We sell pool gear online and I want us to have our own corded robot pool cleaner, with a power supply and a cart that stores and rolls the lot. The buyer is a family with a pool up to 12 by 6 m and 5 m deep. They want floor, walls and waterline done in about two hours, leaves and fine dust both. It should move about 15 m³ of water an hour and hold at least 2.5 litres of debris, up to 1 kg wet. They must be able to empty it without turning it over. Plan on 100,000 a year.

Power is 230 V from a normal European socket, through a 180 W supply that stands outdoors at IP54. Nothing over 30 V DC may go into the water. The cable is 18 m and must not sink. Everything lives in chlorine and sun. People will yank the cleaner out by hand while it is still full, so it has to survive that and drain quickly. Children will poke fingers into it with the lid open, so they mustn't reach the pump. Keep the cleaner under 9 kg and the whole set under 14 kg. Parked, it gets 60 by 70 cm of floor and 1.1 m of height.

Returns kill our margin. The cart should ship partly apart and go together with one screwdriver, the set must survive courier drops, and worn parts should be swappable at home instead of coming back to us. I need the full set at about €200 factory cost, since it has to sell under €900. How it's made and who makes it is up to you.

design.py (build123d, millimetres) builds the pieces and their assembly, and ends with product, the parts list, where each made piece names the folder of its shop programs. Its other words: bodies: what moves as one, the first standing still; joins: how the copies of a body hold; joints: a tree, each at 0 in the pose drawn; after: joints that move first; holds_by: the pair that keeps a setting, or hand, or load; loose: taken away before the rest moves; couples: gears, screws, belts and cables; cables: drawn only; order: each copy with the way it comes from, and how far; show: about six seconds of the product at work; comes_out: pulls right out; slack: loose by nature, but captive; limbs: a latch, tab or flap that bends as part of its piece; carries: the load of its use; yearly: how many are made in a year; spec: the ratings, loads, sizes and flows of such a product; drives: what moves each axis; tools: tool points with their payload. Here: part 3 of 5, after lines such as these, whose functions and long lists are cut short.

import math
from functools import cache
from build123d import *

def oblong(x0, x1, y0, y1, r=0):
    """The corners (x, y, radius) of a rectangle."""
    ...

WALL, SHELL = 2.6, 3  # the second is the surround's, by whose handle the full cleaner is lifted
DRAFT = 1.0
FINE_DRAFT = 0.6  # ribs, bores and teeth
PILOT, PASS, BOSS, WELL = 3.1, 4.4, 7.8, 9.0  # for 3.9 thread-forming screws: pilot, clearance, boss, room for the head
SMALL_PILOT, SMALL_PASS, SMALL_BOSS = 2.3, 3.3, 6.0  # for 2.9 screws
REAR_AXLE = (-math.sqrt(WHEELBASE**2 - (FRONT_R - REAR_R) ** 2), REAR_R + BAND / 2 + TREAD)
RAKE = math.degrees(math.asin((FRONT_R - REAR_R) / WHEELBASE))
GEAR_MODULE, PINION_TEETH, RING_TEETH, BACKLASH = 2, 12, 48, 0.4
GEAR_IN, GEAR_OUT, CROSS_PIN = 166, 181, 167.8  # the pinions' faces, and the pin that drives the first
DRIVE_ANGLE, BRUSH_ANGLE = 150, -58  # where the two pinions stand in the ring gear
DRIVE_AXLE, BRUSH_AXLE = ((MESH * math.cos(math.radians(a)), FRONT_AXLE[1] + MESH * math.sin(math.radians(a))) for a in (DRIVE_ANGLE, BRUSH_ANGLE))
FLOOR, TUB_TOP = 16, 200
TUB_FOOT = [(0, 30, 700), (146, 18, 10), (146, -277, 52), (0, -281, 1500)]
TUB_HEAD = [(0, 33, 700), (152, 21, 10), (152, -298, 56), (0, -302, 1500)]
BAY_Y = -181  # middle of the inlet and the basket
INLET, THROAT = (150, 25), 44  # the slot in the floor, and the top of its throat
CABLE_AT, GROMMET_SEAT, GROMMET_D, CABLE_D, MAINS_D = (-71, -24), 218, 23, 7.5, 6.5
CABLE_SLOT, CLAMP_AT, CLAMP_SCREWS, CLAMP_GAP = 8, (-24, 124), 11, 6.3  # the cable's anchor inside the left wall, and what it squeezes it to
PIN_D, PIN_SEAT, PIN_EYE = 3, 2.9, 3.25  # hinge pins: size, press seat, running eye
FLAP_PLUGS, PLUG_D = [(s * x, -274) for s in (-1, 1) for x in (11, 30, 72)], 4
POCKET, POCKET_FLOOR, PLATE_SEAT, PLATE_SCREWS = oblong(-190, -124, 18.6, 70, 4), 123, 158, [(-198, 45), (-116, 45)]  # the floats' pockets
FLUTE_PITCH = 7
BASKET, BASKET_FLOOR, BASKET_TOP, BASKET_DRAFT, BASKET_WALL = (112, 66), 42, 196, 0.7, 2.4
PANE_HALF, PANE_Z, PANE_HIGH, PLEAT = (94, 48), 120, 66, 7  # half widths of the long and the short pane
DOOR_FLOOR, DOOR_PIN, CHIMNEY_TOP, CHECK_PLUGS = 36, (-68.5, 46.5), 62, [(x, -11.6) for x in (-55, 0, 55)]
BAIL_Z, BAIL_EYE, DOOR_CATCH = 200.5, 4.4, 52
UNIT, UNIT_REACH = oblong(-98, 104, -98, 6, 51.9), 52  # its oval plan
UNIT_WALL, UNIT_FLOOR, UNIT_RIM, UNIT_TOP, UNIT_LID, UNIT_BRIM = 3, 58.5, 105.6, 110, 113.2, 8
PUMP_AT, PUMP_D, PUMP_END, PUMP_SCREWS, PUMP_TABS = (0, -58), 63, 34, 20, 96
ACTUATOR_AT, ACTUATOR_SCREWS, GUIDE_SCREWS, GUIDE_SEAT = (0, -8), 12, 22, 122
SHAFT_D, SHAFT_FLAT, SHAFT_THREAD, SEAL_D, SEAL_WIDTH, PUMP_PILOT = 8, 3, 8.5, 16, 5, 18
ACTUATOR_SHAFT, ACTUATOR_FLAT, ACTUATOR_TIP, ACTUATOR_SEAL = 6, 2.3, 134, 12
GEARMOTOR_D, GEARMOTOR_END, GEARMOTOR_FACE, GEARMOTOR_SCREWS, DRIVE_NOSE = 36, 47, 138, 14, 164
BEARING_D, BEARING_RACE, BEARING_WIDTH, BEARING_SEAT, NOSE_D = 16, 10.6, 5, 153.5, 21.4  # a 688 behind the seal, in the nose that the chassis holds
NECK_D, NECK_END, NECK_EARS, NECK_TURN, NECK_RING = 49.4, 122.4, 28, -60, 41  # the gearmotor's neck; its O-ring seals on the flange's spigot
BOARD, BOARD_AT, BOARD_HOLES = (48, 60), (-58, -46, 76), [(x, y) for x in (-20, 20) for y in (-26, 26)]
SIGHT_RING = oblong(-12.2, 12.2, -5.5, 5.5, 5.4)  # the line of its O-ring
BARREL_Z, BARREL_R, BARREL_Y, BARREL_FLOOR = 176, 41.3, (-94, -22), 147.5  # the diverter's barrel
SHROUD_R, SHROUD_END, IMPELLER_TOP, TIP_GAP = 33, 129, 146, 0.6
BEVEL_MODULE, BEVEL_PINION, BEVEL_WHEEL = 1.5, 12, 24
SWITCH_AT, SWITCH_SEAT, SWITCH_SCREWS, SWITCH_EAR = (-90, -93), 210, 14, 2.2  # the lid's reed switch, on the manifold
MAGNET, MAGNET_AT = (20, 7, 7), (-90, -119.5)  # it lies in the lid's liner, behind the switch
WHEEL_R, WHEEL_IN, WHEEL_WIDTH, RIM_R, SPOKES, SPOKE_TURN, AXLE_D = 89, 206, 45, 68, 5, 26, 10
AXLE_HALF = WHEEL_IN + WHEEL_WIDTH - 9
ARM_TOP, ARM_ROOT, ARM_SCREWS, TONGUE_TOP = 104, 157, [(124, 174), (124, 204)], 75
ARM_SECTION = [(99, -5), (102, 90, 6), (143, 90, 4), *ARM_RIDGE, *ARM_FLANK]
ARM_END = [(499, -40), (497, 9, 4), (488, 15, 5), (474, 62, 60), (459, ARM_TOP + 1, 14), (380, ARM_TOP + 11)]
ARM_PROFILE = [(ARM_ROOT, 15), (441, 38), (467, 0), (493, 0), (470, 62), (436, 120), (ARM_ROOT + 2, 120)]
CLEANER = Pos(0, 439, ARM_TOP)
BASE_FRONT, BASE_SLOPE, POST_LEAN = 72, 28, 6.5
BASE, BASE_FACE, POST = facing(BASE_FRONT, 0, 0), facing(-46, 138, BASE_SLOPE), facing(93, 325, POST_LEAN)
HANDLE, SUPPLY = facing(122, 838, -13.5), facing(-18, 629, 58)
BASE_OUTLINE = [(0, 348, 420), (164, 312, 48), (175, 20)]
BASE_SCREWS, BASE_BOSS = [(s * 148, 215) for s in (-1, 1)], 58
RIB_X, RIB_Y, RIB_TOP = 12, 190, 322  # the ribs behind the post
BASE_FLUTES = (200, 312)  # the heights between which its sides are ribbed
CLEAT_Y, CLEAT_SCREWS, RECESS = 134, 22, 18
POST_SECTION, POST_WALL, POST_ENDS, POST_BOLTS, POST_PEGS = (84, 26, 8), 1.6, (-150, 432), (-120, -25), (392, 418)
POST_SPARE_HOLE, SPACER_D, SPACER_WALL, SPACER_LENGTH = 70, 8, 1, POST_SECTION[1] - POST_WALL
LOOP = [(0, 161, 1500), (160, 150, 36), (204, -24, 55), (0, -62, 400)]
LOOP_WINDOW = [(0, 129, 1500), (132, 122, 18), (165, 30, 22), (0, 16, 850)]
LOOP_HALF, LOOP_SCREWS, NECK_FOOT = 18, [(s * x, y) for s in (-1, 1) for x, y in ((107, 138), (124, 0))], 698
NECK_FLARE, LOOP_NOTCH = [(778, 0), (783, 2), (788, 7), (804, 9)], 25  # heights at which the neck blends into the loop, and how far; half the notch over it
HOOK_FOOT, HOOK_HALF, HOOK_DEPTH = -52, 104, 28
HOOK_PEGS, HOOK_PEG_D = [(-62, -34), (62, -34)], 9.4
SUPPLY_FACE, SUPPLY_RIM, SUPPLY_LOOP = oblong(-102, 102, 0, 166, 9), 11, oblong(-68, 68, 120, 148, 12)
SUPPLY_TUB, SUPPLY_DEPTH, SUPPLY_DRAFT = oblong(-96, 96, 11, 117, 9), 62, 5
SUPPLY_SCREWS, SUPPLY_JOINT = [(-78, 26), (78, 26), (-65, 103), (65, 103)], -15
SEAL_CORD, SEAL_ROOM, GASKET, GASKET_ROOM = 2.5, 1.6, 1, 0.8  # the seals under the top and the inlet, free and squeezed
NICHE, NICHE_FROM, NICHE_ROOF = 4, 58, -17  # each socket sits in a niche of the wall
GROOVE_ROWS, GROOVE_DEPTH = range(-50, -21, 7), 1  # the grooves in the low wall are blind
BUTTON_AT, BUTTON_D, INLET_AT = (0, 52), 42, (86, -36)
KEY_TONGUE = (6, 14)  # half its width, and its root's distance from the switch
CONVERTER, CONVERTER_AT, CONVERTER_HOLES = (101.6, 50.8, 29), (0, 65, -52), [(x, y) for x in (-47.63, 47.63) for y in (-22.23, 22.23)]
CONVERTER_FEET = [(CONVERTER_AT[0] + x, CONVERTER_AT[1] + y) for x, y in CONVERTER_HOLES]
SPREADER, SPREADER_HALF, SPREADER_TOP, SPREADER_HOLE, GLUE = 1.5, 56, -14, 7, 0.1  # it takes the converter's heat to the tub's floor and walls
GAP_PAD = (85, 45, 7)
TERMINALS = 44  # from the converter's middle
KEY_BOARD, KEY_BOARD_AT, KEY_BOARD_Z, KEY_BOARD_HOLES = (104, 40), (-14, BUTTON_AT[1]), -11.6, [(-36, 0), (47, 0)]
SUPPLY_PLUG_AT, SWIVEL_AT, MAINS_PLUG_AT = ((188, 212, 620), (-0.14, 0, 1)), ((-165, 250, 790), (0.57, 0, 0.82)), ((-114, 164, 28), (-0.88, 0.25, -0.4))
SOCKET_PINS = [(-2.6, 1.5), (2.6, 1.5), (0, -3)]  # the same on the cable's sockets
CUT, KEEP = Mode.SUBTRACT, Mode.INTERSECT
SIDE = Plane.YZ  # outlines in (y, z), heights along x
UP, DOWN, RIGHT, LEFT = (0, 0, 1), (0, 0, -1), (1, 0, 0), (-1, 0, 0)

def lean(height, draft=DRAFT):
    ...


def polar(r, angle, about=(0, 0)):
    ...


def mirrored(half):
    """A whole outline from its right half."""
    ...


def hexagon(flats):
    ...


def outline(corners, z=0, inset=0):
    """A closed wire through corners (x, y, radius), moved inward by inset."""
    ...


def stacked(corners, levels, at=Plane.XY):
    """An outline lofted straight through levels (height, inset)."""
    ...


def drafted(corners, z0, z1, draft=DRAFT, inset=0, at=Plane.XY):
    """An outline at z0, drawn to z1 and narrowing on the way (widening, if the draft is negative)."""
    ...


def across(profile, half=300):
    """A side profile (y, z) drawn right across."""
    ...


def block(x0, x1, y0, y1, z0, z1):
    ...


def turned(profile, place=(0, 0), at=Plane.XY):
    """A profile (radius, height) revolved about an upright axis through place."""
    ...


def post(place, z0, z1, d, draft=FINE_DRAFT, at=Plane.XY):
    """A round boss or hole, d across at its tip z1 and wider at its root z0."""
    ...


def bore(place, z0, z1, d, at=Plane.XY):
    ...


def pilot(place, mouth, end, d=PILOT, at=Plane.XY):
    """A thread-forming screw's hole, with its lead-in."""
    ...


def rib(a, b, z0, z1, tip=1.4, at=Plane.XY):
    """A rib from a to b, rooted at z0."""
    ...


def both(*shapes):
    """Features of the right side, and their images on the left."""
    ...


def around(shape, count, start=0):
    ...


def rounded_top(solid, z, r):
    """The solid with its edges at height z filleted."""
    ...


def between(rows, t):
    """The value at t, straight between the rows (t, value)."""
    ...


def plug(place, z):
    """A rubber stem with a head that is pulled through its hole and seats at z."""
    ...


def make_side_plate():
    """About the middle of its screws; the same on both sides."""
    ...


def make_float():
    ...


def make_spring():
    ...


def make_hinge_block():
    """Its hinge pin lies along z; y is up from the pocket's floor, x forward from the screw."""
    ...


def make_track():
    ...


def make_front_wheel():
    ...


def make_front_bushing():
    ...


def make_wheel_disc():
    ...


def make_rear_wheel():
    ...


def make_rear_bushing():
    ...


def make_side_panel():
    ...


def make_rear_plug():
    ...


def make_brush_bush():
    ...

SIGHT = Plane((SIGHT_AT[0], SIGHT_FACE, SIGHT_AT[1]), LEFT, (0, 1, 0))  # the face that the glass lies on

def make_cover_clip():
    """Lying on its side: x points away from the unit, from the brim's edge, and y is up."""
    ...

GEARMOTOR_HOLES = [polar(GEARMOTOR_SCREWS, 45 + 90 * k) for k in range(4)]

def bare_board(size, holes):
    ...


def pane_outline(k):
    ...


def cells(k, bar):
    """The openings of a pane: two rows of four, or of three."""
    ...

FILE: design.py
def filter_frame(k):
    with BuildPart() as frame:
        # Grid, flange and the wall round the pleats
        add([drafted(pane_outline(k), 0, 2.2, 2, 0.1), drafted(pane_outline(k), -1.8, 0, 0, -3.5), drafted(pane_outline(k), -1, -PLEAT, 2)])
        add([drafted(pane_outline(k), 0, -PLEAT - 1, -2, 2.4), *(drafted(cell, -1, 3, 0) for cell in cells(k, 4))], mode=CUT)
    return frame.part


def make_long_frame():
    return filter_frame(0)


def make_short_frame():
    return filter_frame(1)


def pleats(k):
    half, count = PANE_HALF[k % 2] - 2.6, 2 * round(PANE_HALF[k % 2] / 3)
    folds = [(half * (2 * i / count - 1), -(PLEAT - 1.2) * (i % 2)) for i in range(count + 1)]
    crest = [(x + dx, z) for i, (x, z) in enumerate(folds) for dx in ((0, 0.4) if i == 0 else (-0.4, 0) if i == count else (-0.4, 0.4))]
    with BuildPart() as media:
        add(drafted([*crest, *((x, z - 0.9) for x, z in reversed(folds))], 2.45 - PANE_HIGH, PANE_HIGH - 2.45, 0, at=Plane.XZ))
    return media.part


def chimney_room(inset):
    return drafted(oblong(-INLET[0] / 2, INLET[0] / 2, -INLET[1] / 2, INLET[1] / 2, 1), DOOR_FLOOR - (inset >= 0), CHIMNEY_TOP - 2.2 * (inset >= 0),
                   inset=inset - 2.6)


def latch_window(end):
    return block(-4.5, 4.5, BASKET[1] - 1, end, DOOR_CATCH - 4.4, DOOR_CATCH + 0.1)


def make_basket_door():
    x, y = BASKET
    plan, throat, (u, v) = oblong(-x - 6.2, x + 6.2, -y - 1, y + 2.2, 3), oblong(-INLET[0] / 2, INLET[0] / 2, -INLET[1] / 2, INLET[1] / 2, 1), DOOR_PIN
    ear = across([(-56, 38), (-66, 38), (u - 3.7, v - 2, 3), (u - 3.5, v + 4, 3), (u + 4, v + 4, 3), (-56, BASKET_FLOOR - 1)])
    with BuildPart() as door:
        # A shallow tray
        add(drafted(plan, DOOR_FLOOR, BASKET_FLOOR, 2) - drafted(plan, DOOR_FLOOR + 2.4, BASKET_FLOOR + 1, -2, 2.6))
        # Spigot, chimney, hinge ears and latch
        add([drafted(oblong(-x, x, -y, y, 9), DOOR_FLOOR + 1, BASKET_FLOOR, 2, 4) - drafted(oblong(-x, x, -y, y, 9), DOOR_FLOOR + 1, BASKET_FLOOR + 1, -2, 6),
             chimney_room(-2.2),
             *both(drafted(oblong(x + 3.2, x + 6, -80, -50), 37, 55, FINE_DRAFT) & ear),
             drafted(oblong(-9, 9, y + 0.35, y + 1.85), BASKET_FLOOR - 1, DOOR_CATCH + 9, FINE_DRAFT)])
        # The chimney's passage with its lead-in, holes for the flap and the pins, and the latch's window
        add([chimney_room(0), drafted(throat, DOOR_FLOOR - 0.1, DOOR_FLOOR + 1.9, 40, -4), drafted(oblong(-73, 73, -8, 14, 3), 55, 70, 0),
             *(bore(p, 55, 70, PLUG_D) for p in CHECK_PLUGS), *both(bore(DOOR_PIN, x, x + 9, PIN_EYE, SIDE)), latch_window(y + 5)], mode=CUT)
    return door.part


def make_check_flap():
    with BuildPart() as flap:
        add(drafted(oblong(-79, 79, -16.5, 17, 3), 0, 1.5, 2))
        # Pull-through plugs
        add([plug(p, 2.2).mirror(Plane.XY) & block(-79, 79, -20, 0, -9, 1) for p in CHECK_PLUGS])
    return flap.part


def make_basket_handle():
    """About its pivot."""
    x, y = BASKET
    with BuildPart() as handle:
        add(stacked([(0, y - 0.8), (-x - 6, y - 0.8, 9), (-x - 6, 0.8 - y, 9), (0, 0.8 - y), (0, 6 - y), (6 - x, 6 - y, 9), (6 - x, y - 6, 9), (0, y - 6)],
                    [(-2, 0.1), (0, 0), (2, 0.1)]))
        add([bore((0, 0), s * (y - 6.2), s * (y - 0.6), 7, Plane.XZ) for s in (-1, 1)])
        add(bore((0, 0), -90, 90, PIN_SEAT, Plane.XZ), mode=CUT)
    return handle.part


# ---------------------------------------------------------------- caddy
def within(frame, shape):
    """A shape of the product's frame, in a piece's own."""
    return shape.moved(frame.location.inverse())


FACE_IN_BASE = Plane(BASE.location.inverse() * BASE_FACE.location)


def on_face(x, y, z=0):
    """(x, y) in the base's frame of a place on its slanting face."""
    p = FACE_IN_BASE.from_local_coords((x, y, z))
    return p.X, p.Y


def behind_face(z):
    """All that lies outside the base's face, moved out by z."""
    return drafted(oblong(-300, 300, -200, 400), z, 200, 0, at=FACE_IN_BASE)


FACE_TOP, FACE_FOOT = (BASE_FACE.from_local_coords((0, y, 0)) for y in (260, -108))
BASE_PROFILE = [(140, FACE_FOOT.Z - 4), (FACE_FOOT.Y, FACE_FOOT.Z + 1, 52), (FACE_TOP.Y, FACE_TOP.Z), (140, FACE_TOP.Z)]


@cache
def base_body(inset):
    """The base as a solid, with a fairing toward each wheel."""
    body = drafted(mirrored(BASE_OUTLINE), -3 - inset, 160, 1.5, inset) & within(BASE, drafted(BASE_PROFILE, -300, 300, 0, inset, SIDE))
    body = body.fillet(12 - inset, [e for e in body.edges() if e.bounding_box().max.Z > 0 and rim_of(body, e)])
    fairing = Solid.make_loft([SIDE * outline([(120, 50), (rear, 54, r), (rear + 14, high, r + 12), (120, high + 4)], x, inset) for x, rear, high,
        r in ((150, -44, 190, 30), (WHEEL_IN - 2, -32, 131, 22))], ruled=True)
    return body.fuse(*both(within(BASE, fairing) & drafted(oblong(0, WHEEL_IN - 3, 0, 300), -3 - inset, 200, inset=inset)))


def rim_of(solid, edge):
    """Whether the solid's faces meet at a corner along this edge."""
    a, b = (f.normal_at(edge @ 0.5) for f in solid.faces() if any(edge.is_same(e) for e in f.edges()))
    return a.dot(b) < 0.95


def base_windows():
    slot = [on_face(x, y) for x, y in ((100, 192), (104, 192), (104, 204), (100, 204))]
    window = [(*on_face(x, y), 1.5) for x, y in ((143, 134), (155, 130), (152, 166), (142, 180))]
    under_horn = [(*on_face(x, y, -RECESS), r) for x, y, r in oblong(74, 108, CLEAT_Y - 14, CLEAT_Y + 14, 4)]
    return both(drafted(slot, 10, 50, -FINE_DRAFT), drafted(window, 15, 90, -FINE_DRAFT), drafted(oblong(146, 163, 62, 96, 2), 100, 150, -FINE_DRAFT),
                drafted(under_horn, 5, 60, -FINE_DRAFT))


def base_flutes():
    """Fine level ribs along the front edge of the right side and its shoulder."""
    rim = outline(mirrored(BASE_OUTLINE), -3)
    count, ribs = round(rim.length / FLUTE_PITCH), []
    for p, along in ((rim @ (k / count), rim % (k / count)) for k in range(count)):
        if p.X > 0 and BASE_FLUTES[0] < p.Y < BASE_FLUTES[1]:
            out = Vector(-along.Y, along.X) * math.copysign(1, -along.Y)
            length = min(36, (FACE_TOP.Z - p.Y) * math.tan(math.radians(BASE_SLOPE)) - 16)
            ends = [(p + Vector(0, 0, z + 3) - out * lean(z + 3, 1.5), high) for z, high in ((0, 0.7), (length, 0.3))]
            ribs.append(Solid.make_loft([Wire.make_polygon([end + along * u + out * v for u, v in ((-2.3, -0.8), (-0.6, high), (0.6, high), (2.3, -0.8))])
                                         for end, high in ends], ruled=True))
    return ribs


def cleat_holes():
    return [post(on_face(s * CLEAT_SCREWS, CLEAT_Y, -RECESS - 1.3), 60, 20, 5.6) for s in (-1, 1)]


def axle_hole(x0, x1, play):
    return within(BASE, bore((0, WHEEL_R), x0, x1, AXLE_D + play, SIDE))


def make_base_shell():
    recess = [(*on_face(x, y), r) for x, y, r in mirrored([(0, 194, 400), (119, 177, 10), (122, 30, 6)])]
    door = mirrored([(0, 206, 500), (132, 188, 14), (135, 0, 2)])
    fluted = stacked(BASE_PROFILE, [(-135, 0.3), *((x, -0.1 if x % 2 else -0.9) for x in range(-132, 133, 3)), (135, 0.3)], SIDE)
    with BuildPart() as shell:
        add(base_body(0))
        # Flutes
        add([within(BASE, fluted & block(-140, 140, -80, -20, 58, 131)), *both(*base_flutes())])
        # Hollow it, round the recess for the cord
        add([base_body(WALL) - (drafted(recess, 0, 150, -2, 3.2 - WALL) & behind_face(-RECESS - WALL)), drafted(recess, 0, 150, -2, 3.2) & behind_face(-RECESS),
             block(-300, 300, 0, 400, -20, 0)], mode=CUT)
        # Bosses
        add([post(p, 110, BASE_BOSS, BOSS) & base_body(1) for p in BASE_SCREWS])
        # The door is moulded on
        add(stacked(door, [(-0.8, -0.25), (1, -1.4)], FACE_IN_BASE) - stacked(door, [(-1, 0.15), (2, 2)], FACE_IN_BASE), mode=CUT)
        add([post((0, 203), -1, 1.8, 12, 35, FACE_IN_BASE), (rib(on_face(0, 198, 2), on_face(0, 208, 2), 0, 40, 2.2) & behind_face(0)) - behind_face(6)])  # its knob
        add([*base_windows(), *cleat_holes(), *both(axle_hole(150, 220, 0.4)), *(pilot(p, BASE_BOSS, BASE_BOSS + 16) for p in BASE_SCREWS)], mode=CUT)
    return shell.part


POST_IN_BASE = Plane(BASE.location.inverse() * POST.location)
TONGUE = [(104.5, 22), (105.5, TONGUE_TOP, 5), (184.5, TONGUE_TOP, 8), (186.8, 22)]


def arm_stub(inset):
    """The root of an arm, and the tongue that enters it: a channel, open below."""
    top = ARM_TOP + lean(CLEANER.position.Y + REAR_AXLE[0] - BASE_FRONT)  # it carries the rear wheel
    root = [(98, 12 - 3 * inset), (101, 90, 8), (143, 90, 4), (149, top, 4), (185, top, 4), (190.4, 76, 6), (191.8, 12 - 3 * inset)]
    tongue = [(x, y - 14 * inset * (y < 30), *r) for x, y, *r in TONGUE]
    reach = BASE_FRONT - ARM_ROOT + 0.3
    return drafted(root, 1 if inset else 0, reach + inset, inset=inset).fuse(drafted(tongue, reach + 4, reach - 62 + inset, FINE_DRAFT, inset))


def tongue_top(place):
    return TONGUE_TOP - lean(place[1] - ARM_ROOT + 4.3 - BOSS / 2, FINE_DRAFT)


def bolt_holes():
    return [post((0, POST_IN_BASE.from_local_coords((0, y, 1.3)).Y), 2, -40, 5.9, 0) for y in POST_BOLTS]


def arm_holes():
    return both(*(within(BASE, bore(p, TONGUE_TOP - 4.2, 120, PASS)) for p in ARM_SCREWS))

def frame_ribs():
    """A grid behind the plate, which takes the post's bending to the arms and the axle"""
    lines = [*(((x, 46), (x, top)) for s in (-1, 1) for x, top in ((s * RIB_X, RIB_TOP), (s * 101, 250))), ((-184, ARM_TOP + 2.8), (184, ARM_TOP + 2.8)),
             ((-101, RIB_Y), (101, RIB_Y))]
    return [rib(a, b, -1, 56, 1.7) - behind_face(-RECESS - WALL - 1) for a, b in lines]


def make_base_frame():
    w = POST_SECTION[0]
    low, high = (POST_IN_BASE.from_local_coords((0, y, 0)).Y for y in (POST_ENDS[0], 8))
    seat = lambda z: drafted(oblong(-100, 100, -200, 60), z, z + 80, 0, at=POST_IN_BASE)
    with BuildPart() as frame:
        # Plate
        add(base_body(0) & block(-300, 300, 0, 400, -2.9, 0))
        # Seat for the post, stubs for the arms and screw wells
        add([drafted(oblong(-w / 2 - 3.4, w / 2 + 3.4, low - 5.5, high, 2), -1, -45, FINE_DRAFT) & seat(-13), *both(arm_stub(0)),
             *(post(p, -1, BASE_BOSS, WELL + 4.4) for p in BASE_SCREWS),
             # Cheeks for the axle
             *both(drafted(oblong(189.5, 193.5, 56, 135), -1, 90, FINE_DRAFT) & within(BASE, across([(80, 50), (-13, 74, 13), (-13, 104, 13), (80, 140)])))])
        # Gussets over the arms
        add(both(rib((103.4, 82), (103.4, 175), -1, -40, 2) & within(BASE, across([(70, 80), (108, 80), (108, 90), (70, 172)]))))
        # The post's channel, hollows and holes
        add([drafted(oblong(-w / 2 - 0.2, w / 2 + 0.2, POST_ENDS[0] - 0.1, 60), 0, -40, -8, at=POST_IN_BASE)
             & drafted(oblong(-w / 2 - 0.2, w / 2 + 0.2, 0, 400), 0, -60, -FINE_DRAFT),
             drafted(oblong(-w / 2, w / 2, low + 4, high - 3), 1, -45, FINE_DRAFT) & seat(WALL), *both(arm_stub(WALL), axle_hole(188, 220, 0.2)), *bolt_holes(),
             *arm_holes(),
             *(hole for p in BASE_SCREWS for hole in (post(p, -4, BASE_BOSS - WALL, WELL), bore(p, 40, 70, PASS)))], mode=CUT)
        # Ribs, which run on down into the post's seat
        add([*frame_ribs(), *(rib(a, b, -36, -1, 2.9) & seat(1)
                              for a, b in (*(((x, low + 3), (x, RIB_TOP)) for x in (-RIB_X, RIB_X)), ((-w / 2 - 1, RIB_Y), (w / 2 + 1, RIB_Y))))])
    return frame.part


def arm_body(inset):
    section = drafted([(x, z - 9 * inset * (z < 0), *r) for x, z, *r in ARM_SECTION], -100, -520, 0, inset, Plane.XZ)
    return section & drafted([(100, -40), *ARM_END, (100, 126)], 0, 300, 0, inset, SIDE)


@cache
def make_right_arm():
    with BuildPart() as arm:
        # A channel, open below
        add(arm_body(0) - arm_body(3))
        # Bosses and cross ribs
        add([*(post(p, 88, tongue_top(p), BOSS) for p in ARM_SCREWS), *(rib((90, y), (195, y), ARM_TOP + 11, 58, 1.4) & arm_body(1) for y in range(250, 440, 60))])
        add(across([*ARM_PROFILE[:3], (520, 0), (520, 120), ARM_PROFILE[-1]]), mode=KEEP)
        add([pilot(p, tongue_top(p), 87.4) for p in ARM_SCREWS], mode=CUT)
    return arm.part


def make_left_arm():
    return mirror(make_right_arm(), Plane.YZ)


def make_cleat():
    hub, horn = oblong(-42, 42, -22, 22, 21.9), oblong(-105, 105, -10, 10, 4)
    with BuildPart() as cleat:
        # Hub and horns
        add([drafted(hub, 24, -RECESS, FINE_DRAFT), drafted(hub, 24, 32, 2), drafted(horn, 24, 32, 2)])
        # Core them
        add([drafted(hub, 33, 16.4, 2, 2.2), drafted(hub, -RECESS - 1, 14, FINE_DRAFT, 2.5), *both(drafted(oblong(43, 102.6, -7.6, 7.6, 2), 33, 26.4, 2))], mode=CUT)
        # Bosses
        add(both(post((CLEAT_SCREWS, 0), 15, -RECESS, BOSS)))
        add(both(pilot((CLEAT_SCREWS, 0), -RECESS, 13.6)), mode=CUT)
    return cleat.part


def make_caddy_wheel():
    face, web, seat = WHEEL_WIDTH - 1, 14.5, AXLE_HALF - WHEEL_IN - 0.3
    pocket = [(32, -13.4, 6), (54.5, -29.7, 6), (68.5, 0, 48), (54.5, 29.7, 6), (32, 13.4, 6)]
    with BuildPart() as wheel:
        # A dish
        add(turned([(0, 4), (RIM_R + 3, 4), (RIM_R + 3, 6.6), (RIM_R + 0.3, 6.6), (RIM_R - 0.1, face - 1.5), (RIM_R - 1.6, face), (25, face), (22, face - 1.2),
                    (19, face - 1.2), (17, face + 1), (0, face + 1)]))
        add(turned([(0, 3), (RIM_R - 2.1, 3), (RIM_R - WALL, face - WALL), (26, face - WALL), (23, face - 3.8), (17, face - 3.8), (15, face - 1.6),
                    (0, face - 1.6)]), mode=CUT)
        # Backs of the five pockets, hub and ribs
        add([*around(drafted(pocket, face - 1, web - 2.4, 9, -2.1) & post((0, 0), 0, face, 2 * RIM_R - 2), SPOKES), post((0, 0), face - 1, seat - 3, 17.4),
             post((0, 0), seat, -3.9, AXLE_D + 5.2), *around(rib((7, 0), (35, 0), face - 1.4, 16), SPOKES)])
        # Pockets, bore and the screw's recess
        add([*around(drafted(pocket, face + 2, web, 9, -0.2), SPOKES), post((0, 0), -5, seat + 0.3, AXLE_D + 0.25), post((0, 0), face + 2, seat, 12.4)], mode=CUT)
    return wheel.part


def make_tyre():
    with BuildPart() as tyre:
        # Its bore is 2 % under the rim's size
        add(turned([(RIM_R - 1.1, 6.6), (RIM_R + 2.2, 6.6), (RIM_R + 2.6, WHEEL_WIDTH - 5), (WHEEL_R - 4.6, WHEEL_WIDTH - 5, 2), (WHEEL_R - 4, 0),
                    (WHEEL_R - 0.6, 0, 1.5), (WHEEL_R + 0.02, WHEEL_WIDTH / 2, 200), (WHEEL_R - 0.6, WHEEL_WIDTH - 1, 4), (RIM_R - 1.5, WHEEL_WIDTH - 1)]))
        # Ribs inside the tread
        add(around(rib((RIM_R + 1.6, 0), (WHEEL_R - 3, 0), WHEEL_WIDTH - 4, 7, 2), 20))
    return tyre.part


def make_axle():
    with BuildPart() as axle:
        Cylinder(AXLE_D / 2, 2 * AXLE_HALF)
        add([turned([(0, s * AXLE_HALF), (2, s * AXLE_HALF), (2, s * (AXLE_HALF - 11)), (1.65, s * (AXLE_HALF - 11)), (1.65, s * (AXLE_HALF - 13)),
                     (0, s * (AXLE_HALF - 14))]) for s in (-1, 1)], mode=CUT)
    return axle.part


def make_post():
    w, d, r = POST_SECTION
    with BuildPart() as column_tube:
        with BuildSketch(Plane.XZ.offset(-POST_ENDS[1])):
            with Locations((0, -d / 2)):
                RectangleRounded(w, d, r)
                RectangleRounded(w - 2 * POST_WALL, d - 2 * POST_WALL, r - POST_WALL, mode=CUT)
        extrude(amount=POST_ENDS[1] - POST_ENDS[0])
        add([*(bore((0, y), 1, -d - 1, 5.5) for y in (*POST_BOLTS, POST_SPARE_HOLE)), *(bore((0, y), -5, -d - 1, SPACER_D + 0.1) for y in POST_BOLTS),
             *(hole for y in POST_PEGS for hole in (bore((0, y), 1, -5, 8.5), bore((0, y), -5, -d - 1, 4.5)))], mode=CUT)
    return column_tube.part


def make_post_spacer():
    """It keeps the bolt from crushing the post"""
    return ring(SPACER_D - 2 * SPACER_WALL, SPACER_D, SPACER_LENGTH)


def mid_plane(frame, depth, z):
    """y, at height z, of a plane that lies depth in front of a frame."""
    o = frame.from_local_coords((0, 0, -depth))
    return o.Y + (z - o.Z) * frame.y_dir.Y / frame.y_dir.Z


KNEE = 766  # height at which the post's middle meets the loop's
NECK_LINE = [(mid_plane(POST, POST_SECTION[1] / 2, z), z) for z in (600, KNEE)] + [(mid_plane(HANDLE, LOOP_HALF, z), z) for z in (KNEE + 6, 1100)]


def neck(inset, foot):
    w, d, r = POST_SECTION
    x, y = w / 2 + 0.3 + WALL, d / 2 + 0.2 + WALL
    section = lambda x: [(x + 0.5, 0), (x, y, r + 2), (-x, y, r + 2), (-x - 0.5, 0), (-x, -y, r + 2), (x, -y, r + 2)]
    rows = [(z, y) for y, z in NECK_LINE]
    straight = [Pos(0, between(rows, z)) * outline(section(x), z, inset) for z in (foot, KNEE, KNEE + 6)]
    flared = [Plane((0, between(rows, z), z), RIGHT, HANDLE.y_dir) * outline(section(x + flare), 0, inset) for z, flare in NECK_FLARE]
    return within(HANDLE, Solid.make_loft([*straight, *flared], ruled=True))


@cache
def loop_half(inset, way):
    """The rear (way 1) or front (way -1) of the loop, as a solid; it reaches a little past the parting."""
    start, face, slope = -LOOP_HALF - way * (3 + inset), -LOOP_HALF + way * (LOOP_HALF - inset), 1.5 if way > 0 else 11
    ring = drafted(mirrored(LOOP), start, face, slope, inset - lean(3 + inset, slope)) - drafted(mirrored(LOOP_WINDOW), start - way, face + way, -slope,
        lean(4 + inset, slope) - inset)
    return rounded_top(ring, face, 9 - inset)


def neck_side(way):
    """All behind (way 1) or in front of (way -1) the handle's parting."""
    return within(HANDLE, across([*NECK_LINE, (150 - way * 300, 1100), (150 - way * 300, 600)]))


def peg_holes(way):
    depth = 1.5 if way > 0 else -POST_SECTION[1] - 1.5
    centres = [HANDLE.to_local_coords(POST.from_local_coords((0, y, depth))) for y in POST_PEGS]
    return [post((0, c.Y), c.Z + 5 * way, c.Z - 4 * way, 9.9 if way > 0 else 5.4) for c in centres]


def handle_shell(way):
    """A half shell; ribs carry the neck on through the loop."""
    shell = (loop_half(0, way).fuse(neck(0, NECK_FOOT)) & neck_side(way)).cut(loop_half(WALL, way), neck(WALL, NECK_FOOT - 5), *peg_holes(way))
    room = loop_half(1, way).fuse(neck(1, NECK_FOOT))
    ribs = [rib((x, -72), (x, 30), (way - 1) * LOOP_HALF, way * 0.5 - LOOP_HALF, 2) & room for x in (12, 29, 43.6, 74)]
    return shell.fuse(*both(*ribs))


def make_handle_rear():
    # The two halves of the loop are moulded as one
    seam = [(0, 30), (0, 4), (5, 0), (5, -12), (0, -16), (0, -28), (5, -32), (5, -44), (0, -48), (0, -58)]
    groove = drafted([*((x - 0.8, y) for x, y in seam), *((x + 0.8, y) for x, y in reversed(seam))], 2 - LOOP_HALF, 1, -FINE_DRAFT)
    with BuildPart() as shell:
        add(handle_shell(1))
        # Screw wells
        add([post(p, -1, -LOOP_HALF, WELL + 3.6) for p in LOOP_SCREWS])
        add([groove.cut(loop_half(0.7, 1), neck(0.7, NECK_FOOT)),
             *(hole for p in LOOP_SCREWS for hole in (post(p, 1, WALL - LOOP_HALF, WELL - 0.8), bore(p, 0, -30, PASS)))], mode=CUT)
    return shell.part


def make_handle_front():
    face = -2 * LOOP_HALF
    with BuildPart() as shell:
        add(handle_shell(-1) & drafted(oblong(-300, 300, -141.8, 300), 12, -60))
        # A notch in the top of the lower bar
        add(drafted(oblong(-LOOP_NOTCH, LOOP_NOTCH, 14, 40), 2 - LOOP_HALF, face - 1, -2) - loop_half(1.3, -1), mode=CUT)
        # Bosses, and sockets for the hook
        add([*(post(p, face + 1, -LOOP_HALF, BOSS) for p in LOOP_SCREWS), *(post(p, face + 1, face + 11 + WALL, HOOK_PEG_D + 5) for p in HOOK_PEGS)])
        add([*(pilot(p, -LOOP_HALF, face + WALL) for p in LOOP_SCREWS),
             *(hole for p in HOOK_PEGS for hole in (post(p, face - 1, face + 11, HOOK_PEG_D + 0.2), bore(p, face, -10, PASS)))], mode=CUT)
    return shell.part


HOOK = Plane(HANDLE.from_local_coords((0, HOOK_FOOT, -2 * LOOP_HALF)), (1, 0, 0), HANDLE.y_dir)


def make_cable_hook():
    outer, window = mirrored([(HOOK_HALF, 0, 3), (HOOK_HALF, 190, 22)]), mirrored([(80, 16, 12), (80, 164, 12)])
    lip = mirrored([(97, 166, 5.5), (97, 188, 16)])
    body = lambda inset: (drafted(outer, -bool(inset), HOOK_DEPTH - inset, inset=inset)
                          - drafted(window, -2, HOOK_DEPTH + 1, -DRAFT, -inset)).fuse(drafted(lip, 24, 42 - inset, 9, inset))
    with BuildPart() as hook:
        # A frame of channel section, with a lip at its tip
        add(body(0) - body(WALL))
        # Ribs behind the pegs
        add([rib((x + u, 1.5), (x + u, 14.6), HOOK_DEPTH - 1, 1, 1.6) for x, _ in HOOK_PEGS for u in (-10, -3.4, 3.4, 10)])
        # Pegs
        add([post((x, y - HOOK_FOOT), -1.5, 11, HOOK_PEG_D, at=Plane.XZ) for x, y in HOOK_PEGS])
        add([pilot((x, y - HOOK_FOOT), 11, -0.6, at=Plane.XZ) for x, y in HOOK_PEGS], mode=CUT)
    return hook.part


def from_supply(y, z):
    """(y, z) in the post's frame of a place in the supply's."""
    p = POST.to_local_coords(SUPPLY.from_local_coords((0, y, z)))
    return p.Y, p.Z


def make_supply_bracket():
    """In the post's frame; it is drawn from both sides."""
    bar, back, low = SUPPLY_LOOP[2][1] - 0.2, WALL + 0.25, -SUPPLY_RIM
    wall = lambda z: SUPPLY_TUB[2][1] - lean(z + WALL, SUPPLY_DRAFT) + 0.02
    cradle = [from_supply(y, z) for y, z in ((bar - 0.3, 9), (bar - 3.2, 9), (bar - 3.2, low - 2.8), (160, low - 2.8), (160, low), (bar, low))]
    strut = [from_supply(bar - 2, low - 0.4), from_supply(wall(-36), -36), from_supply(wall(-50), -50), (from_supply(wall(-50), -50)[0] - 6, back),
             (from_supply(164, low - 0.4)[0], back), from_supply(164, low - 0.4)]
    plate = oblong(strut[-2][0] - 6, POST_PEGS[1] + 10, back, back + 3)
    with BuildPart() as bracket:
        # Cradle, strut and plate
        add([stacked(shape, [(-half, lean(half, FINE_DRAFT)), (0, 0), (half, lean(half, FINE_DRAFT))], SIDE)
             for shape, half in ((cradle, 60), (strut, 34), (plate, 34))])
        # Core the strut
        add(both(drafted(strut, 1.2, 36, -FINE_DRAFT, 2.8, SIDE)), mode=CUT)
        # Pegs, which pass through the neck and the post
        add([post((0, y), back + 1, POST_WALL - POST_SECTION[1], BOSS - 0.4) for y in POST_PEGS])
        add([pilot((0, y), POST_WALL - POST_SECTION[1], back) for y in POST_PEGS], mode=CUT)
    return bracket.part


# ---------------------------------------------------------------- supply
def supply_side(z):
    """x of the floor of the right niche."""
    return SUPPLY_TUB[1][0] - NICHE - lean(z + WALL, SUPPLY_DRAFT)


def supply_wall(s):
    """The supply's right (s = 1) or left wall at its socket, looking out."""
    y, z = INLET_AT
    tilt = math.radians(SUPPLY_DRAFT)
    return Plane((s * supply_side(z), y, z), (0, s, 0), (s * math.cos(tilt), 0, -math.sin(tilt)))


def supply_openings():
    """The mains inlet on the right, the cable's socket on the left, and the blind grooves at the low end."""
    y, z = INLET_AT
    floor = lambda h: SUPPLY_TUB[0][1] + lean(h + WALL, SUPPLY_DRAFT) + GROOVE_DEPTH
    grooves = [drafted(oblong(x0, x1, h - 1, h + 1), -floor(h), -5, -2, at=Plane.XZ) for x0, x1 in ((-66, -8), (8, 66)) for h in GROOVE_ROWS]
    return [drafted(oblong(y - 13.8, y + 13.8, z - 10, z + 10.2), 84, 99, -FINE_DRAFT, at=SIDE)], [post((y, z + 0.1), -99, -84, 16.5, at=SIDE)], grooves


def make_supply_top():
    """The start key is a tongue in its face; the button is bonded over it round its rim, and lets the lamp shine through."""
    half, root = KEY_TONGUE
    tongue_slot = drafted(oblong(-half - 1.6, half + 1.6, -half - 1.6, root), -3, 0, 0) - drafted(oblong(-half, half, -half, root + 5, 3), -4, 1, 0)
    board_posts = [(KEY_BOARD_AT[0] + x, KEY_BOARD_AT[1] + y) for x, y in KEY_BOARD_HOLES]
    with BuildPart() as top:
        # Face, with the carrying loop
        add(rounded_top(drafted(SUPPLY_FACE, -SUPPLY_RIM, 0, 2) - drafted(SUPPLY_LOOP, -SUPPLY_RIM - 1, 1, -DRAFT), 0, 2))
        add(drafted(SUPPLY_FACE, -SUPPLY_RIM - 1, -WALL, 2, 2.2) - drafted(SUPPLY_LOOP, -SUPPLY_RIM - 2, 0, -DRAFT, -2.2), mode=CUT)
        # Spigot and outer lip: the seal lies in the groove between them, over the tub's rim
        add([drafted(SUPPLY_TUB, -1, -WALL - 5, 6, WALL + 0.05) - drafted(SUPPLY_TUB, -WALL, -WALL - 6, -DRAFT, WALL + 2.1),
             drafted(SUPPLY_TUB, -1, -WALL - 5, DRAFT, -1.8) - drafted(SUPPLY_TUB, -WALL, -WALL - 6, -DRAFT, -0.1)])
        # Bosses and the key's plunger
        add([*(post(p, -1, SUPPLY_JOINT, BOSS) for p in SUPPLY_SCREWS), post(BUTTON_AT, -1, -4.7, 2.4),
             *(post(p, -1, KEY_BOARD_Z + 1.6, SMALL_BOSS) for p in board_posts)])
        # Recess for the button, the tongue's slot and screw holes
        add([bore(BUTTON_AT, -1, 1, BUTTON_D + 0.3), Pos(*BUTTON_AT) * tongue_slot, *(pilot(p, SUPPLY_JOINT, -WALL) for p in SUPPLY_SCREWS),
             *(pilot(p, KEY_BOARD_Z + 1.6, -1.4, SMALL_PILOT) for p in board_posts)], mode=CUT)
    return top.part


def supply_body(inset):
    rim = -WALL - SEAL_ROOM + bool(inset)
    body = rounded_top(drafted(SUPPLY_TUB, rim, inset - SUPPLY_DEPTH, SUPPLY_DRAFT, inset + lean(rim + WALL, SUPPLY_DRAFT)), inset - SUPPLY_DEPTH, 3.4 - inset)
    roof = NICHE_ROOF + inset
    niche = drafted(oblong(supply_side(roof), 130, NICHE_FROM, 150, 2), roof, -SUPPLY_DEPTH - 1, -SUPPLY_DRAFT, -inset)
    return body.cut(*both(niche))


def make_supply_tub():
    """Closed all round: the converter's heat leaves through its floor and walls."""
    with BuildPart() as tub:
        add(supply_body(0) - supply_body(WALL))
        # Screw wells, and feet for the converter
        add([*(post(p, 1 - SUPPLY_DEPTH, SUPPLY_JOINT, WELL + 3.6) for p in SUPPLY_SCREWS),
             *(post(p, 1 - SUPPLY_DEPTH, CONVERTER_AT[2], SMALL_BOSS) for p in CONVERTER_FEET)])
        # Screw holes, sockets' holes and grooves
        add([*(hole for p in SUPPLY_SCREWS for hole in (post(p, -SUPPLY_DEPTH - 1, SUPPLY_JOINT - WALL, WELL - 0.8), bore(p, -20, -10, PASS))),
             *(pilot(p, CONVERTER_AT[2], 1.4 - SUPPLY_DEPTH, SMALL_PILOT) for p in CONVERTER_FEET),
             *(opening for group in supply_openings() for opening in group)], mode=CUT)
    return tub.part


SPREADER_FLOOR = WALL + GLUE - SUPPLY_DEPTH
SPREADER_Y = [SUPPLY_TUB[k][1] + s * (WALL + GLUE + lean(SPREADER_FLOOR + WALL, SUPPLY_DRAFT)) for k, s in ((0, 1), (2, -1))]  # its outer corners
SPREADER_LEG = (SPREADER_TOP - SPREADER_FLOOR) / math.cos(math.radians(SUPPLY_DRAFT))


def make_heat_spreader():
    """A channel of sheet that lies on the tub's floor and both long walls"""
    corners = [(y, SPREADER_FLOOR) for y in SPREADER_Y]
    tips = [polar(SPREADER_LEG, 90 + s * SUPPLY_DRAFT, corner) for corner, s in zip(corners, (1, -1))]
    inner_tips = [polar(SPREADER, 90 - s * (90 - SUPPLY_DRAFT), tip) for tip, s in zip(tips, (1, -1))]
    setback = SPREADER * math.tan(math.radians(45 - SUPPLY_DRAFT / 2))
    inner = [(y + s * setback, z + SPREADER, SPREADER) for (y, z), s in zip(corners, (1, -1))]
    with BuildPart() as spreader:
        add(across([tips[0], *((*corner, 2 * SPREADER) for corner in corners), tips[1], inner_tips[1], *reversed(inner), inner_tips[0]], SPREADER_HALF))
        add([bore(p, SPREADER_FLOOR - 1, SPREADER_FLOOR + 3, SPREADER_HOLE) for p in CONVERTER_FEET], mode=CUT)
    return spreader.part


def make_button():
    with BuildPart() as button:
        add(turned([(0, 0.6), (5, 0.6), (6, 0.2), (BUTTON_D / 2, 0.2), (BUTTON_D / 2, -1), (0, -1)]))
    return button.part


def make_key_board():
    return bare_board(KEY_BOARD, KEY_BOARD_HOLES)


# ---------------------------------------------------------------- bought parts
def cross_recess(top, size):
    arm = stacked(oblong(-size / 2, size / 2, -0.45, 0.45), [(top + 0.1, 0), (top - size / 2.4, 0.2)]) & post((0, 0), top + 0.2, top - size / 2.4, size / 3, 36)
    return arm.fuse(arm.rotate(Axis.Z, 90))


def pan_screw(d, length, head, high, point):
    tip = [(0.1 * d, -length), (d / 2, 0.8 * d - length)] if point else [(0.39 * d, -length), (d / 2, 0.12 * d - length)]
    with BuildPart() as screw:
        add(turned([(0, -length), *tip, (d / 2, 0), (head / 2, 0), (head / 2, high * (0.58 if point else 0.45)), (head * (0.33 if point else 0.3), high),
                    (0, high)]))
        add(cross_recess(high, 0.55 * head), mode=CUT)
    return screw.part


def make_screw_13():
    return pan_screw(3.9, 13, 7.4, 3.24, True)


def make_screw_16():
    return pan_screw(3.9, 16, 7.4, 3.24, True)


def make_screw_19():
    return pan_screw(3.9, 19, 7.4, 3.24, True)


def make_small_screw():
    return pan_screw(2.9, 9.5, 5.5, 2.41, True)


def make_m3_screw():
    return pan_screw(3, 8, 5.6, 2.4, False)


def make_m4_screw():
    return pan_screw(4, 10, 8, 3.1, False)


def make_post_bolt():
    return pan_screw(5, 40, 9.5, 3.7, False)


def make_countersunk_screw():
    with BuildPart() as screw:
        add(turned([(0, -22), (0.4, -22), (1.95, -18.9), (1.95, -1.8), (3.75, 0), (0, 0)]))
        add(cross_recess(0, 4), mode=CUT)
    return screw.part


def ring(bore_d, d, high):
    with BuildPart() as part:
        with BuildSketch():
            Circle(d / 2)
            Circle(bore_d / 2, mode=CUT)
        extrude(amount=high)
    return part.part


def make_post_washer():
    return ring(5.3, 10, 1)


def make_axle_washer():
    return ring(4.3, 12, 1)


def make_post_nut():
    with BuildPart() as nut:
        add([drafted(hexagon(8), 0, 4.7, 0), post((0, 0), 4.7, 6.2, 6.4, 20)])
        add(bore((0, 0), -1, 7, 5), mode=CUT)
    return nut.part


def pin(length):
    with BuildPart() as dowel:
        Cylinder(PIN_D / 2, length, align=(Align.CENTER, Align.CENTER, Align.MIN))
        chamfer(dowel.edges().filter_by(GeomType.CIRCLE), 0.3)
    return dowel.part


def make_long_pin():
    return pin(16)


def make_short_pin():
    return pin(8)


def lip_seal(shaft, d, width):
    """Its lip is drawn a little into the shaft."""
    r = shaft / 2
    with BuildPart() as seal:
        add(turned([(r + 0.4, 0), (d / 2, 0), (d / 2, width), (d / 2 - 1, width), (d / 2 - 1, 1.2), (r + 1.3, 1.2), (r + 1.2, width - 0.6), (r + 0.3, width - 0.6),
                    (r - 0.15, width - 1.5), (r + 0.4, 1.2)]))
    return seal.part


def make_shaft_seal():
    return lip_seal(SHAFT_D, SEAL_D, SEAL_WIDTH)


def make_actuator_seal():
    return lip_seal(ACTUATOR_SHAFT, ACTUATOR_SEAL, 4)


def make_bearing_outer():
    return ring(BEARING_RACE + 0.4, BEARING_D, BEARING_WIDTH)


def make_bearing_inner():
    return ring(SHAFT_D, BEARING_RACE, BEARING_WIDTH)


def make_neck_seal():
    with BuildPart() as seal:
        Torus(NECK_RING / 2 + 0.95, 1.25)
    return seal.part


def cord(plan, inset, d):
    """An endless round seal that follows a plan."""
    path = outline(plan, 0, inset)
    with BuildPart() as seal:
        add(Solid.sweep(Face(Wire.make_circle(d / 2, Plane(path @ 0, z_dir=path % 0))), path))
    return seal.part


def make_cover_seal():
    return cord(UNIT, -2.6, 3)


def make_sight_seal():
    return cord(SIGHT_RING, 0, 1.5)


def make_supply_seal():
    return cord(SUPPLY_TUB, WALL / 2 + 0.1, SEAL_CORD)


def make_inlet_gasket():
    with BuildPart() as gasket:
        with BuildSketch():
            RectangleRounded(*INLET_FLANGE, 2)
            Rectangle(*INLET_BODY, mode=CUT)
        extrude(amount=GASKET)
    return gasket.part


def make_gap_pad():
    with BuildPart() as pad:
        Box(*GAP_PAD, align=(Align.CENTER, Align.CENTER, Align.MIN))
    return pad.part


def tabs(places, z0, z1):
    """A motor's terminals."""
    return [block(x - 1.4, x + 1.4, y - 0.3, y + 0.3, min(z0, z1), max(z0, z1)) for x, y in places]


def motor_shaft(d, start, end, drive, thread=4):
    """drive is the flat or the cross hole that takes the torque."""
    with BuildPart() as shaft:
        add(turned([(0, start), (d / 2, start), (d / 2, end - 0.4), (d / 2 - 0.4, end), (0, end)]))
        add([drive, bore((0, 0), end - SHAFT_THREAD, end + 1, thread)], mode=CUT)
    return shaft.part


def make_gearmotor():
    r, face = GEARMOTOR_D / 2, GEARMOTOR_FACE
    with BuildPart() as motor:
        add(turned([(0, GEARMOTOR_END - 3), (6, GEARMOTOR_END - 3), (6, GEARMOTOR_END), (r - 0.3, GEARMOTOR_END, 1.5), (r - 0.3, face - 34), (r, face - 34),
                    (r, face), (7.5, face), (7.5, face + 2), (SHAFT_D / 2, face + 2), (SHAFT_D / 2, face - 12), (0, face - 12)]))
        add(tabs([(0, -12), (0, 12)], GEARMOTOR_END + 1, GEARMOTOR_END - 5))
        add([bore(p, face - 7, face + 1, 3) for p in GEARMOTOR_HOLES], mode=CUT)
    return motor.part


def make_gearmotor_shaft():
    return motor_shaft(SHAFT_D, GEARMOTOR_FACE - 12, GEAR_OUT - 2.5, bore((0, CROSS_PIN), -9, 9, PIN_D, SIDE))


def make_pump_motor():
    r = PUMP_D / 2
    with BuildPart() as motor:
        add(turned([(0, PUMP_END - 4), (11, PUMP_END - 4), (11, PUMP_END), (r, PUMP_END, 3), (r, UNIT_TOP, 2), (PUMP_PILOT / 2, UNIT_TOP),
                    (PUMP_PILOT / 2, UNIT_TOP + 1.2), (SHAFT_D / 2, UNIT_TOP + 1.2), (SHAFT_D / 2, UNIT_TOP - 14), (0, UNIT_TOP - 14)]))
        add([block(r - 1, r + 4, y - 1.4, y + 1.4, PUMP_TABS - 0.3, PUMP_TABS + 0.3) for y in (-4, 4)])
        add(both(bore((PUMP_SCREWS, 0), UNIT_TOP - 9, UNIT_TOP + 1, 4)), mode=CUT)
    return motor.part


def make_pump_shaft():
    return motor_shaft(SHAFT_D, UNIT_TOP - 14, IMPELLER_TOP - 3, block(SHAFT_FLAT, 9, -9, 9, 123, IMPELLER_TOP))


def make_actuator():
    with BuildPart() as actuator:
        add([drafted(oblong(-16, 16, -7.5, 7.5, 3), UNIT_TOP - 27, UNIT_TOP, 0), block(-19, -15, -5, 5, UNIT_TOP - 22, UNIT_TOP - 18)])
        add([bore((0, 0), UNIT_TOP - 8, UNIT_TOP + 1, ACTUATOR_SHAFT), *both(bore((ACTUATOR_SCREWS, 0), UNIT_TOP - 7, UNIT_TOP + 1, 3))], mode=CUT)
    return actuator.part


def make_actuator_shaft():
    return motor_shaft(ACTUATOR_SHAFT, UNIT_TOP - 8, ACTUATOR_TIP, block(ACTUATOR_FLAT, 9, -9, 9, GUIDE_SEAT - 1, ACTUATOR_TIP + 1), 3)


def make_desiccant():
    with BuildPart() as pouch:
        add(stacked(oblong(-18, 18, -10, 10, 3), [(0, 2), (3, 0), (6, 2)]))
    return pouch.part


def make_socket():
    """Its sealing flange lies on z = 0; M16 x 1 through the wall."""
    with BuildPart() as socket:
        add(turned([(0, -10), (8, -10), (8, 0), (11, 0), (11, 2.5), (9, 2.5), (9, 13), (6, 13), (6, 3), (0, 3)]))
        add(tabs(SOCKET_PINS, -9, -14))
    return socket.part


def make_socket_nut():
    with BuildPart() as nut:
        add(drafted(hexagon(19), 0, 4, 0))
        add(bore((0, 0), -1, 5, 16), mode=CUT)
    return nut.part


def cable_plug(boot):
    """Its nose seals in the socket's bore, and its ribbed nut holds it there."""
    with BuildPart() as body:
        add(turned([(0, 3), (6, 3), (6, 13), (9, 13), (9, 4), (10.6, 4), (10.6, 20), (8.5, 22), (8.5, 34), (6.5, 38), (CABLE_D / 2 + 0.8, 38 + boot),
                    (0, 38 + boot)]))
        add(around(block(10, 11.3, -0.8, 0.8, 5, 19), 12))
    return body.part


def make_motor_plug():
    return cable_plug(12)


def make_supply_plug():
    return cable_plug(62)


def make_lid_switch():
    """A sealed reed switch between two ears."""
    with BuildPart() as switch:
        add([drafted(oblong(-18, 18, -4, 4, 3.9), 0, SWITCH_EAR, 0), block(-10, 10, -4, 4, 0, 7)])
        add(both(bore((SWITCH_SCREWS, 0), -1, SWITCH_EAR + 1, SMALL_PASS)), mode=CUT)
    return switch.part


def make_lid_magnet():
    with BuildPart() as magnet:
        Box(*MAGNET, align=(Align.CENTER, Align.CENTER, Align.MIN))
    return magnet.part


def make_grommet():
    """It is slit, and closes the hole round the cable."""
    r = GROMMET_D / 2
    with BuildPart() as grommet:
        add(turned([(CABLE_D / 2, -3), (r + 1.5, -3), (r + 1.5, 0), (r, 0), (r, 2.4), (r + 2.5, 2.4), (r + 2.5, 5), (CABLE_D / 2 + 1, 11), (CABLE_D / 2, 11)]))
    return grommet.part


def make_swivel_body():
    with BuildPart() as body:
        add(turned([(0, -42), (5, -42), (7, -30), (13, -24, 4), (13, 0), (6, 0), (6, -12), (0, -12)]))
    return body.part


def make_swivel_cap():
    with BuildPart() as cap:
        add(turned([(0, -12), (6, -12), (6, 0), (13, 0), (13, 14, 4), (7, 20), (5, 32), (0, 32)]))
    return cap.part


def make_converter():
    w, d, high = CONVERTER
    with BuildPart() as converter:
        add([block(-w / 2, w / 2, -d / 2, d / 2, 0, 1.6), block(-15, 15, -13, 13, 1, high), *(block(-36, 36, s * 20 - 2, s * 20 + 2, 1, high - 3) for s in (-1, 1)),
             *(bore(p, 1, high - 5, 13) for p in ((26, -8), (26, 8), (-26, -8), (-26, 8))), *both(block(TERMINALS - 4, TERMINALS + 4, -9, 9, 1, 13))])
        add([bore(p, -1, 3, SMALL_PASS) for p in CONVERTER_HOLES], mode=CUT)
    return converter.part


INLET_FACE = [(-12, -8.2, 2), (12, -8.2, 2), (12, 3.2), (7, 8.2), (-7, 8.2), (-12, 3.2)]  # IEC 60320 C18
INLET_FLANGE, INLET_BODY = (35, 28), (27.2, 18.8)


def make_mains_inlet():
    (x, y), (u, v) = ([size / 2 for size in pair] for pair in (INLET_FLANGE, INLET_BODY))
    with BuildPart() as inlet:
        add([drafted(oblong(-x, x, -y, y, 2), GASKET_ROOM, 3, 0), block(-u, u, -v, v, -15, 1), *tabs([(-7, 0), (7, 0)], -14, -20),
             *both(drafted([(13, -WALL - 0.02), (14.4, -WALL - 0.02), (13, -10)], -3, 3, 0, at=Plane.XZ))])
        add(drafted(INLET_FACE, -13, 4, 0), mode=CUT)
    return inlet.part


def make_cord_connector():
    with BuildPart() as connector:
        add([drafted(INLET_FACE, -13, 3, 0, -0.02), stacked(oblong(-16, 16, -11.5, 11.5, 6), [(3, 0), (14, 0), (32, 4)]), post((0, 0), 31, 52, MAINS_D + 2, 6)])
    return connector.part


def make_mains_plug():
    with BuildPart() as body:
        # CEE 7/17, angled
        add([turned([(0, 0), (18, 0, 1), (18, 15), (14, 22, 3), (0, 22)]), post((0, 13), 10, 36, MAINS_D + 2, 6, SIDE), *both(bore((9.5, 0), -19, 1, 4.8))])
    return body.part


def make_long_pleats():
    return pleats(0)


def make_short_pleats():
    return pleats(1)

# ---------------------------------------------------------------- places
SIDES = (1, -1)  # right, left
OVER = Rot(180, 0, 0)


def beside(s, place, x=0, turn=0):
    """On the cleaner's right or left, at (y, z), looking out."""
    return CLEANER * Plane((s * x, *place), (0, 1, 0), (s, 0, 0)).location * Rot(0, 0, s * turn)


def aboard(place, z=0):
    return CLEANER * Pos(*place, z)


def paired(*places):
    return [(s * x, y) for x, y in places for s in SIDES]


def meshing(angle):
    """The turn of a pinion that stands at this angle in the ring gear."""
    return angle + (RAKE - angle) * RING_TEETH / PINION_TEETH


def on_axle(s, x):
    return Plane((s * x, 0, WHEEL_R), (0, 1, 0), (s, 0, 0)).location


def pointing(at, way):
    return Plane(at, z_dir=way).location


BAY, LID_SWITCH = aboard((0, BAY_Y)), aboard(SWITCH_AT, SWITCH_SEAT)
PLATE_AT, FLOAT_AT = ((PLATE_SCREWS[0][0] + PLATE_SCREWS[1][0]) / 2, PLATE_SCREWS[0][1]), ((POCKET[0][0] + POCKET[1][0]) / 2, (POCKET[0][1] + POCKET[2][1]) / 2)
DRIVE, DRIVE_SHAFT, BRUSH = beside(1, DRIVE_AXLE, 0, NECK_TURN), beside(1, DRIVE_AXLE, 0, meshing(DRIVE_ANGLE)), beside(1, BRUSH_AXLE, 0, meshing(BRUSH_ANGLE))
TUB_LEAN = math.degrees(math.atan2(TUB_HEAD[1][0] - TUB_FOOT[1][0], TUB_TOP - FLOOR))
CLAMP = aboard((WALL - TUB_FOOT[1][0] - lean(CLAMP_AT[1] - FLOOR, TUB_LEAN), CLAMP_AT[0]), CLAMP_AT[1]) * Rot(0, -TUB_LEAN, 0) * SIDE.location
SIGHT_SEAT = CLEANER * SIGHT.location
BEVEL_APEX = aboard(ACTUATOR_AT, BARREL_Z)
DIVERTER_WHEEL = BEVEL_APEX * Plane((0, 0, 0), UP, (0, 1, 0)).location
HALF_TOOTH = Rot(0, 0, 180 / BEVEL_PINION)
IN_BASE, ON_FACE, ON_POST, IN_HANDLE, IN_SUPPLY = (frame.location for frame in (BASE, BASE_FACE, POST, HANDLE, SUPPLY))
INLET_WALL, SOCKET_WALL = (IN_SUPPLY * supply_wall(s).location for s in SIDES)
CONTROL_BOARD, KEYS, CONVERTER_SEAT = CLEANER * Pos(*BOARD_AT), IN_SUPPLY * Pos(*KEY_BOARD_AT, KEY_BOARD_Z), IN_SUPPLY * Pos(*CONVERTER_AT)
SUPPLY_PLUG = pointing(*SUPPLY_PLUG_AT)
MAINS_PLUG = ON_FACE * Plane(MAINS_PLUG_AT[0], Vector(MAINS_PLUG_AT[1]).cross(Vector(DOWN)), MAINS_PLUG_AT[1]).location
SWIVEL = pointing(*SWIVEL_AT)

if __name__ == "__main__":
    screw_13, screw_16, screw_19, small_screw, countersunk_screw = make_screw_13(), make_screw_16(), make_screw_19(), make_small_screw(), make_countersunk_screw()
    m3_screw, m4_screw, post_bolt, post_washer = make_m3_screw(), make_m4_screw(), make_post_bolt(), make_post_washer()
    post_nut, axle_washer = make_post_nut(), make_axle_washer()

    side_plate, foam, spring, hinge_block = make_side_plate(), make_float(), make_spring(), make_hinge_block()
    long_pin, short_pin = make_long_pin(), make_short_pin()
    track, front_wheel, front_bushing, wheel_disc, side_panel = make_track(), make_front_wheel(), make_front_bushing(), make_wheel_disc(), make_side_panel()
    rear_wheel, rear_bushing, rear_plug, brush_bush = make_rear_wheel(), make_rear_bushing(), make_rear_plug(), make_brush_bush()
    cover_clip, shaft_seal = make_cover_clip(), make_shaft_seal()
    long_frame, short_frame, long_pleats, short_pleats = make_long_frame(), make_short_frame(), make_long_pleats(), make_short_pleats()
    caddy_wheel, tyre, post_spacer, socket, socket_nut = make_caddy_wheel(), make_tyre(), make_post_spacer(), make_socket(), make_socket_nut()
    assembly = Compound(children=[
        # Caddy
        IN_BASE * make_base_frame(),  # Base frame-1
        IN_BASE * make_base_shell(),  # Base shell-1
        *[IN_BASE * Pos(*p, BASE_BOSS - WALL) * OVER * screw_16 for p in BASE_SCREWS],  # Base screw
        Location() * make_right_arm(),  # Right arm-1
        Location() * make_left_arm(),  # Left arm-1
        *[Pos(*p, tongue_top(p) - WALL - 0.04) * OVER * screw_13 for p in paired(*ARM_SCREWS)],  # Arm screw
        ON_FACE * Pos(0, CLEAT_Y) * make_cleat(),  # Cleat-1
        *[ON_FACE * Pos(s * CLEAT_SCREWS, CLEAT_Y, -RECESS - WALL) * OVER * screw_16 for s in SIDES],  # Cleat screw
        on_axle(1, 0) * make_axle(),  # Axle-1
        *[on_axle(s, WHEEL_IN) * Rot(0, 0, s * SPOKE_TURN) * caddy_wheel for s in SIDES],  # Caddy wheel
        *[on_axle(s, WHEEL_IN) * tyre for s in SIDES],  # Tyre
        *[on_axle(s, AXLE_HALF) * axle_washer for s in SIDES],  # Axle washer
        *[on_axle(s, AXLE_HALF + 1) * m4_screw for s in SIDES],  # Axle screw
        ON_POST * make_post(),  # Post-1
        *[ON_POST * Pos(0, y, -POST_SECTION[1]) * post_spacer for y in POST_BOLTS],  # Post spacer
        *[ON_POST * Pos(0, y, -POST_SECTION[1]) * OVER * post_bolt for y in POST_BOLTS],  # Post bolt
        *[ON_POST * Pos(0, y, WALL) * post_washer for y in POST_BOLTS],  # Post washer
        *[ON_POST * Pos(0, y, WALL + 1) * post_nut for y in POST_BOLTS],  # Post nut
        IN_HANDLE * make_handle_rear(),  # Rear handle shell-1
        IN_HANDLE * make_handle_front(),  # Front handle shell-1
        *[IN_HANDLE * Pos(*p, WALL - LOOP_HALF) * screw_16 for p in LOOP_SCREWS],  # Handle screw
        HOOK.location * make_cable_hook(),  # Cable hook-1
        *[IN_HANDLE * Pos(*p, 11 + WALL - 2 * LOOP_HALF) * screw_13 for p in HOOK_PEGS],  # Hook screw
        ON_POST * make_supply_bracket(),  # Supply bracket-1
        *[ON_POST * Pos(0, y, -POST_SECTION[1] - 0.2 - WALL) * OVER * screw_16 for y in POST_PEGS],  # Neck screw
        # Supply
        IN_SUPPLY * make_supply_tub(),  # Supply tub-1
        IN_SUPPLY * make_supply_top(),  # Supply top-1
        IN_SUPPLY * Pos(0, 0, -WALL - SEAL_ROOM / 2) * make_supply_seal(),  # Supply seal-1
        IN_SUPPLY * make_heat_spreader(),  # Heat spreader-1
        IN_SUPPLY * Pos(*CONVERTER_AT[:2], SPREADER_FLOOR + SPREADER) * make_gap_pad(),  # Gap pad-1
        *[IN_SUPPLY * Pos(*p, SUPPLY_JOINT - WALL) * OVER * screw_13 for p in SUPPLY_SCREWS],  # Supply screw
        IN_SUPPLY * Pos(*BUTTON_AT) * make_button(),  # Button-1
        KEYS * make_key_board(),  # Key board-1
        *[KEYS * Pos(*p) * OVER * small_screw for p in KEY_BOARD_HOLES],  # Key board screw
        CONVERTER_SEAT * make_converter(),  # Converter-1
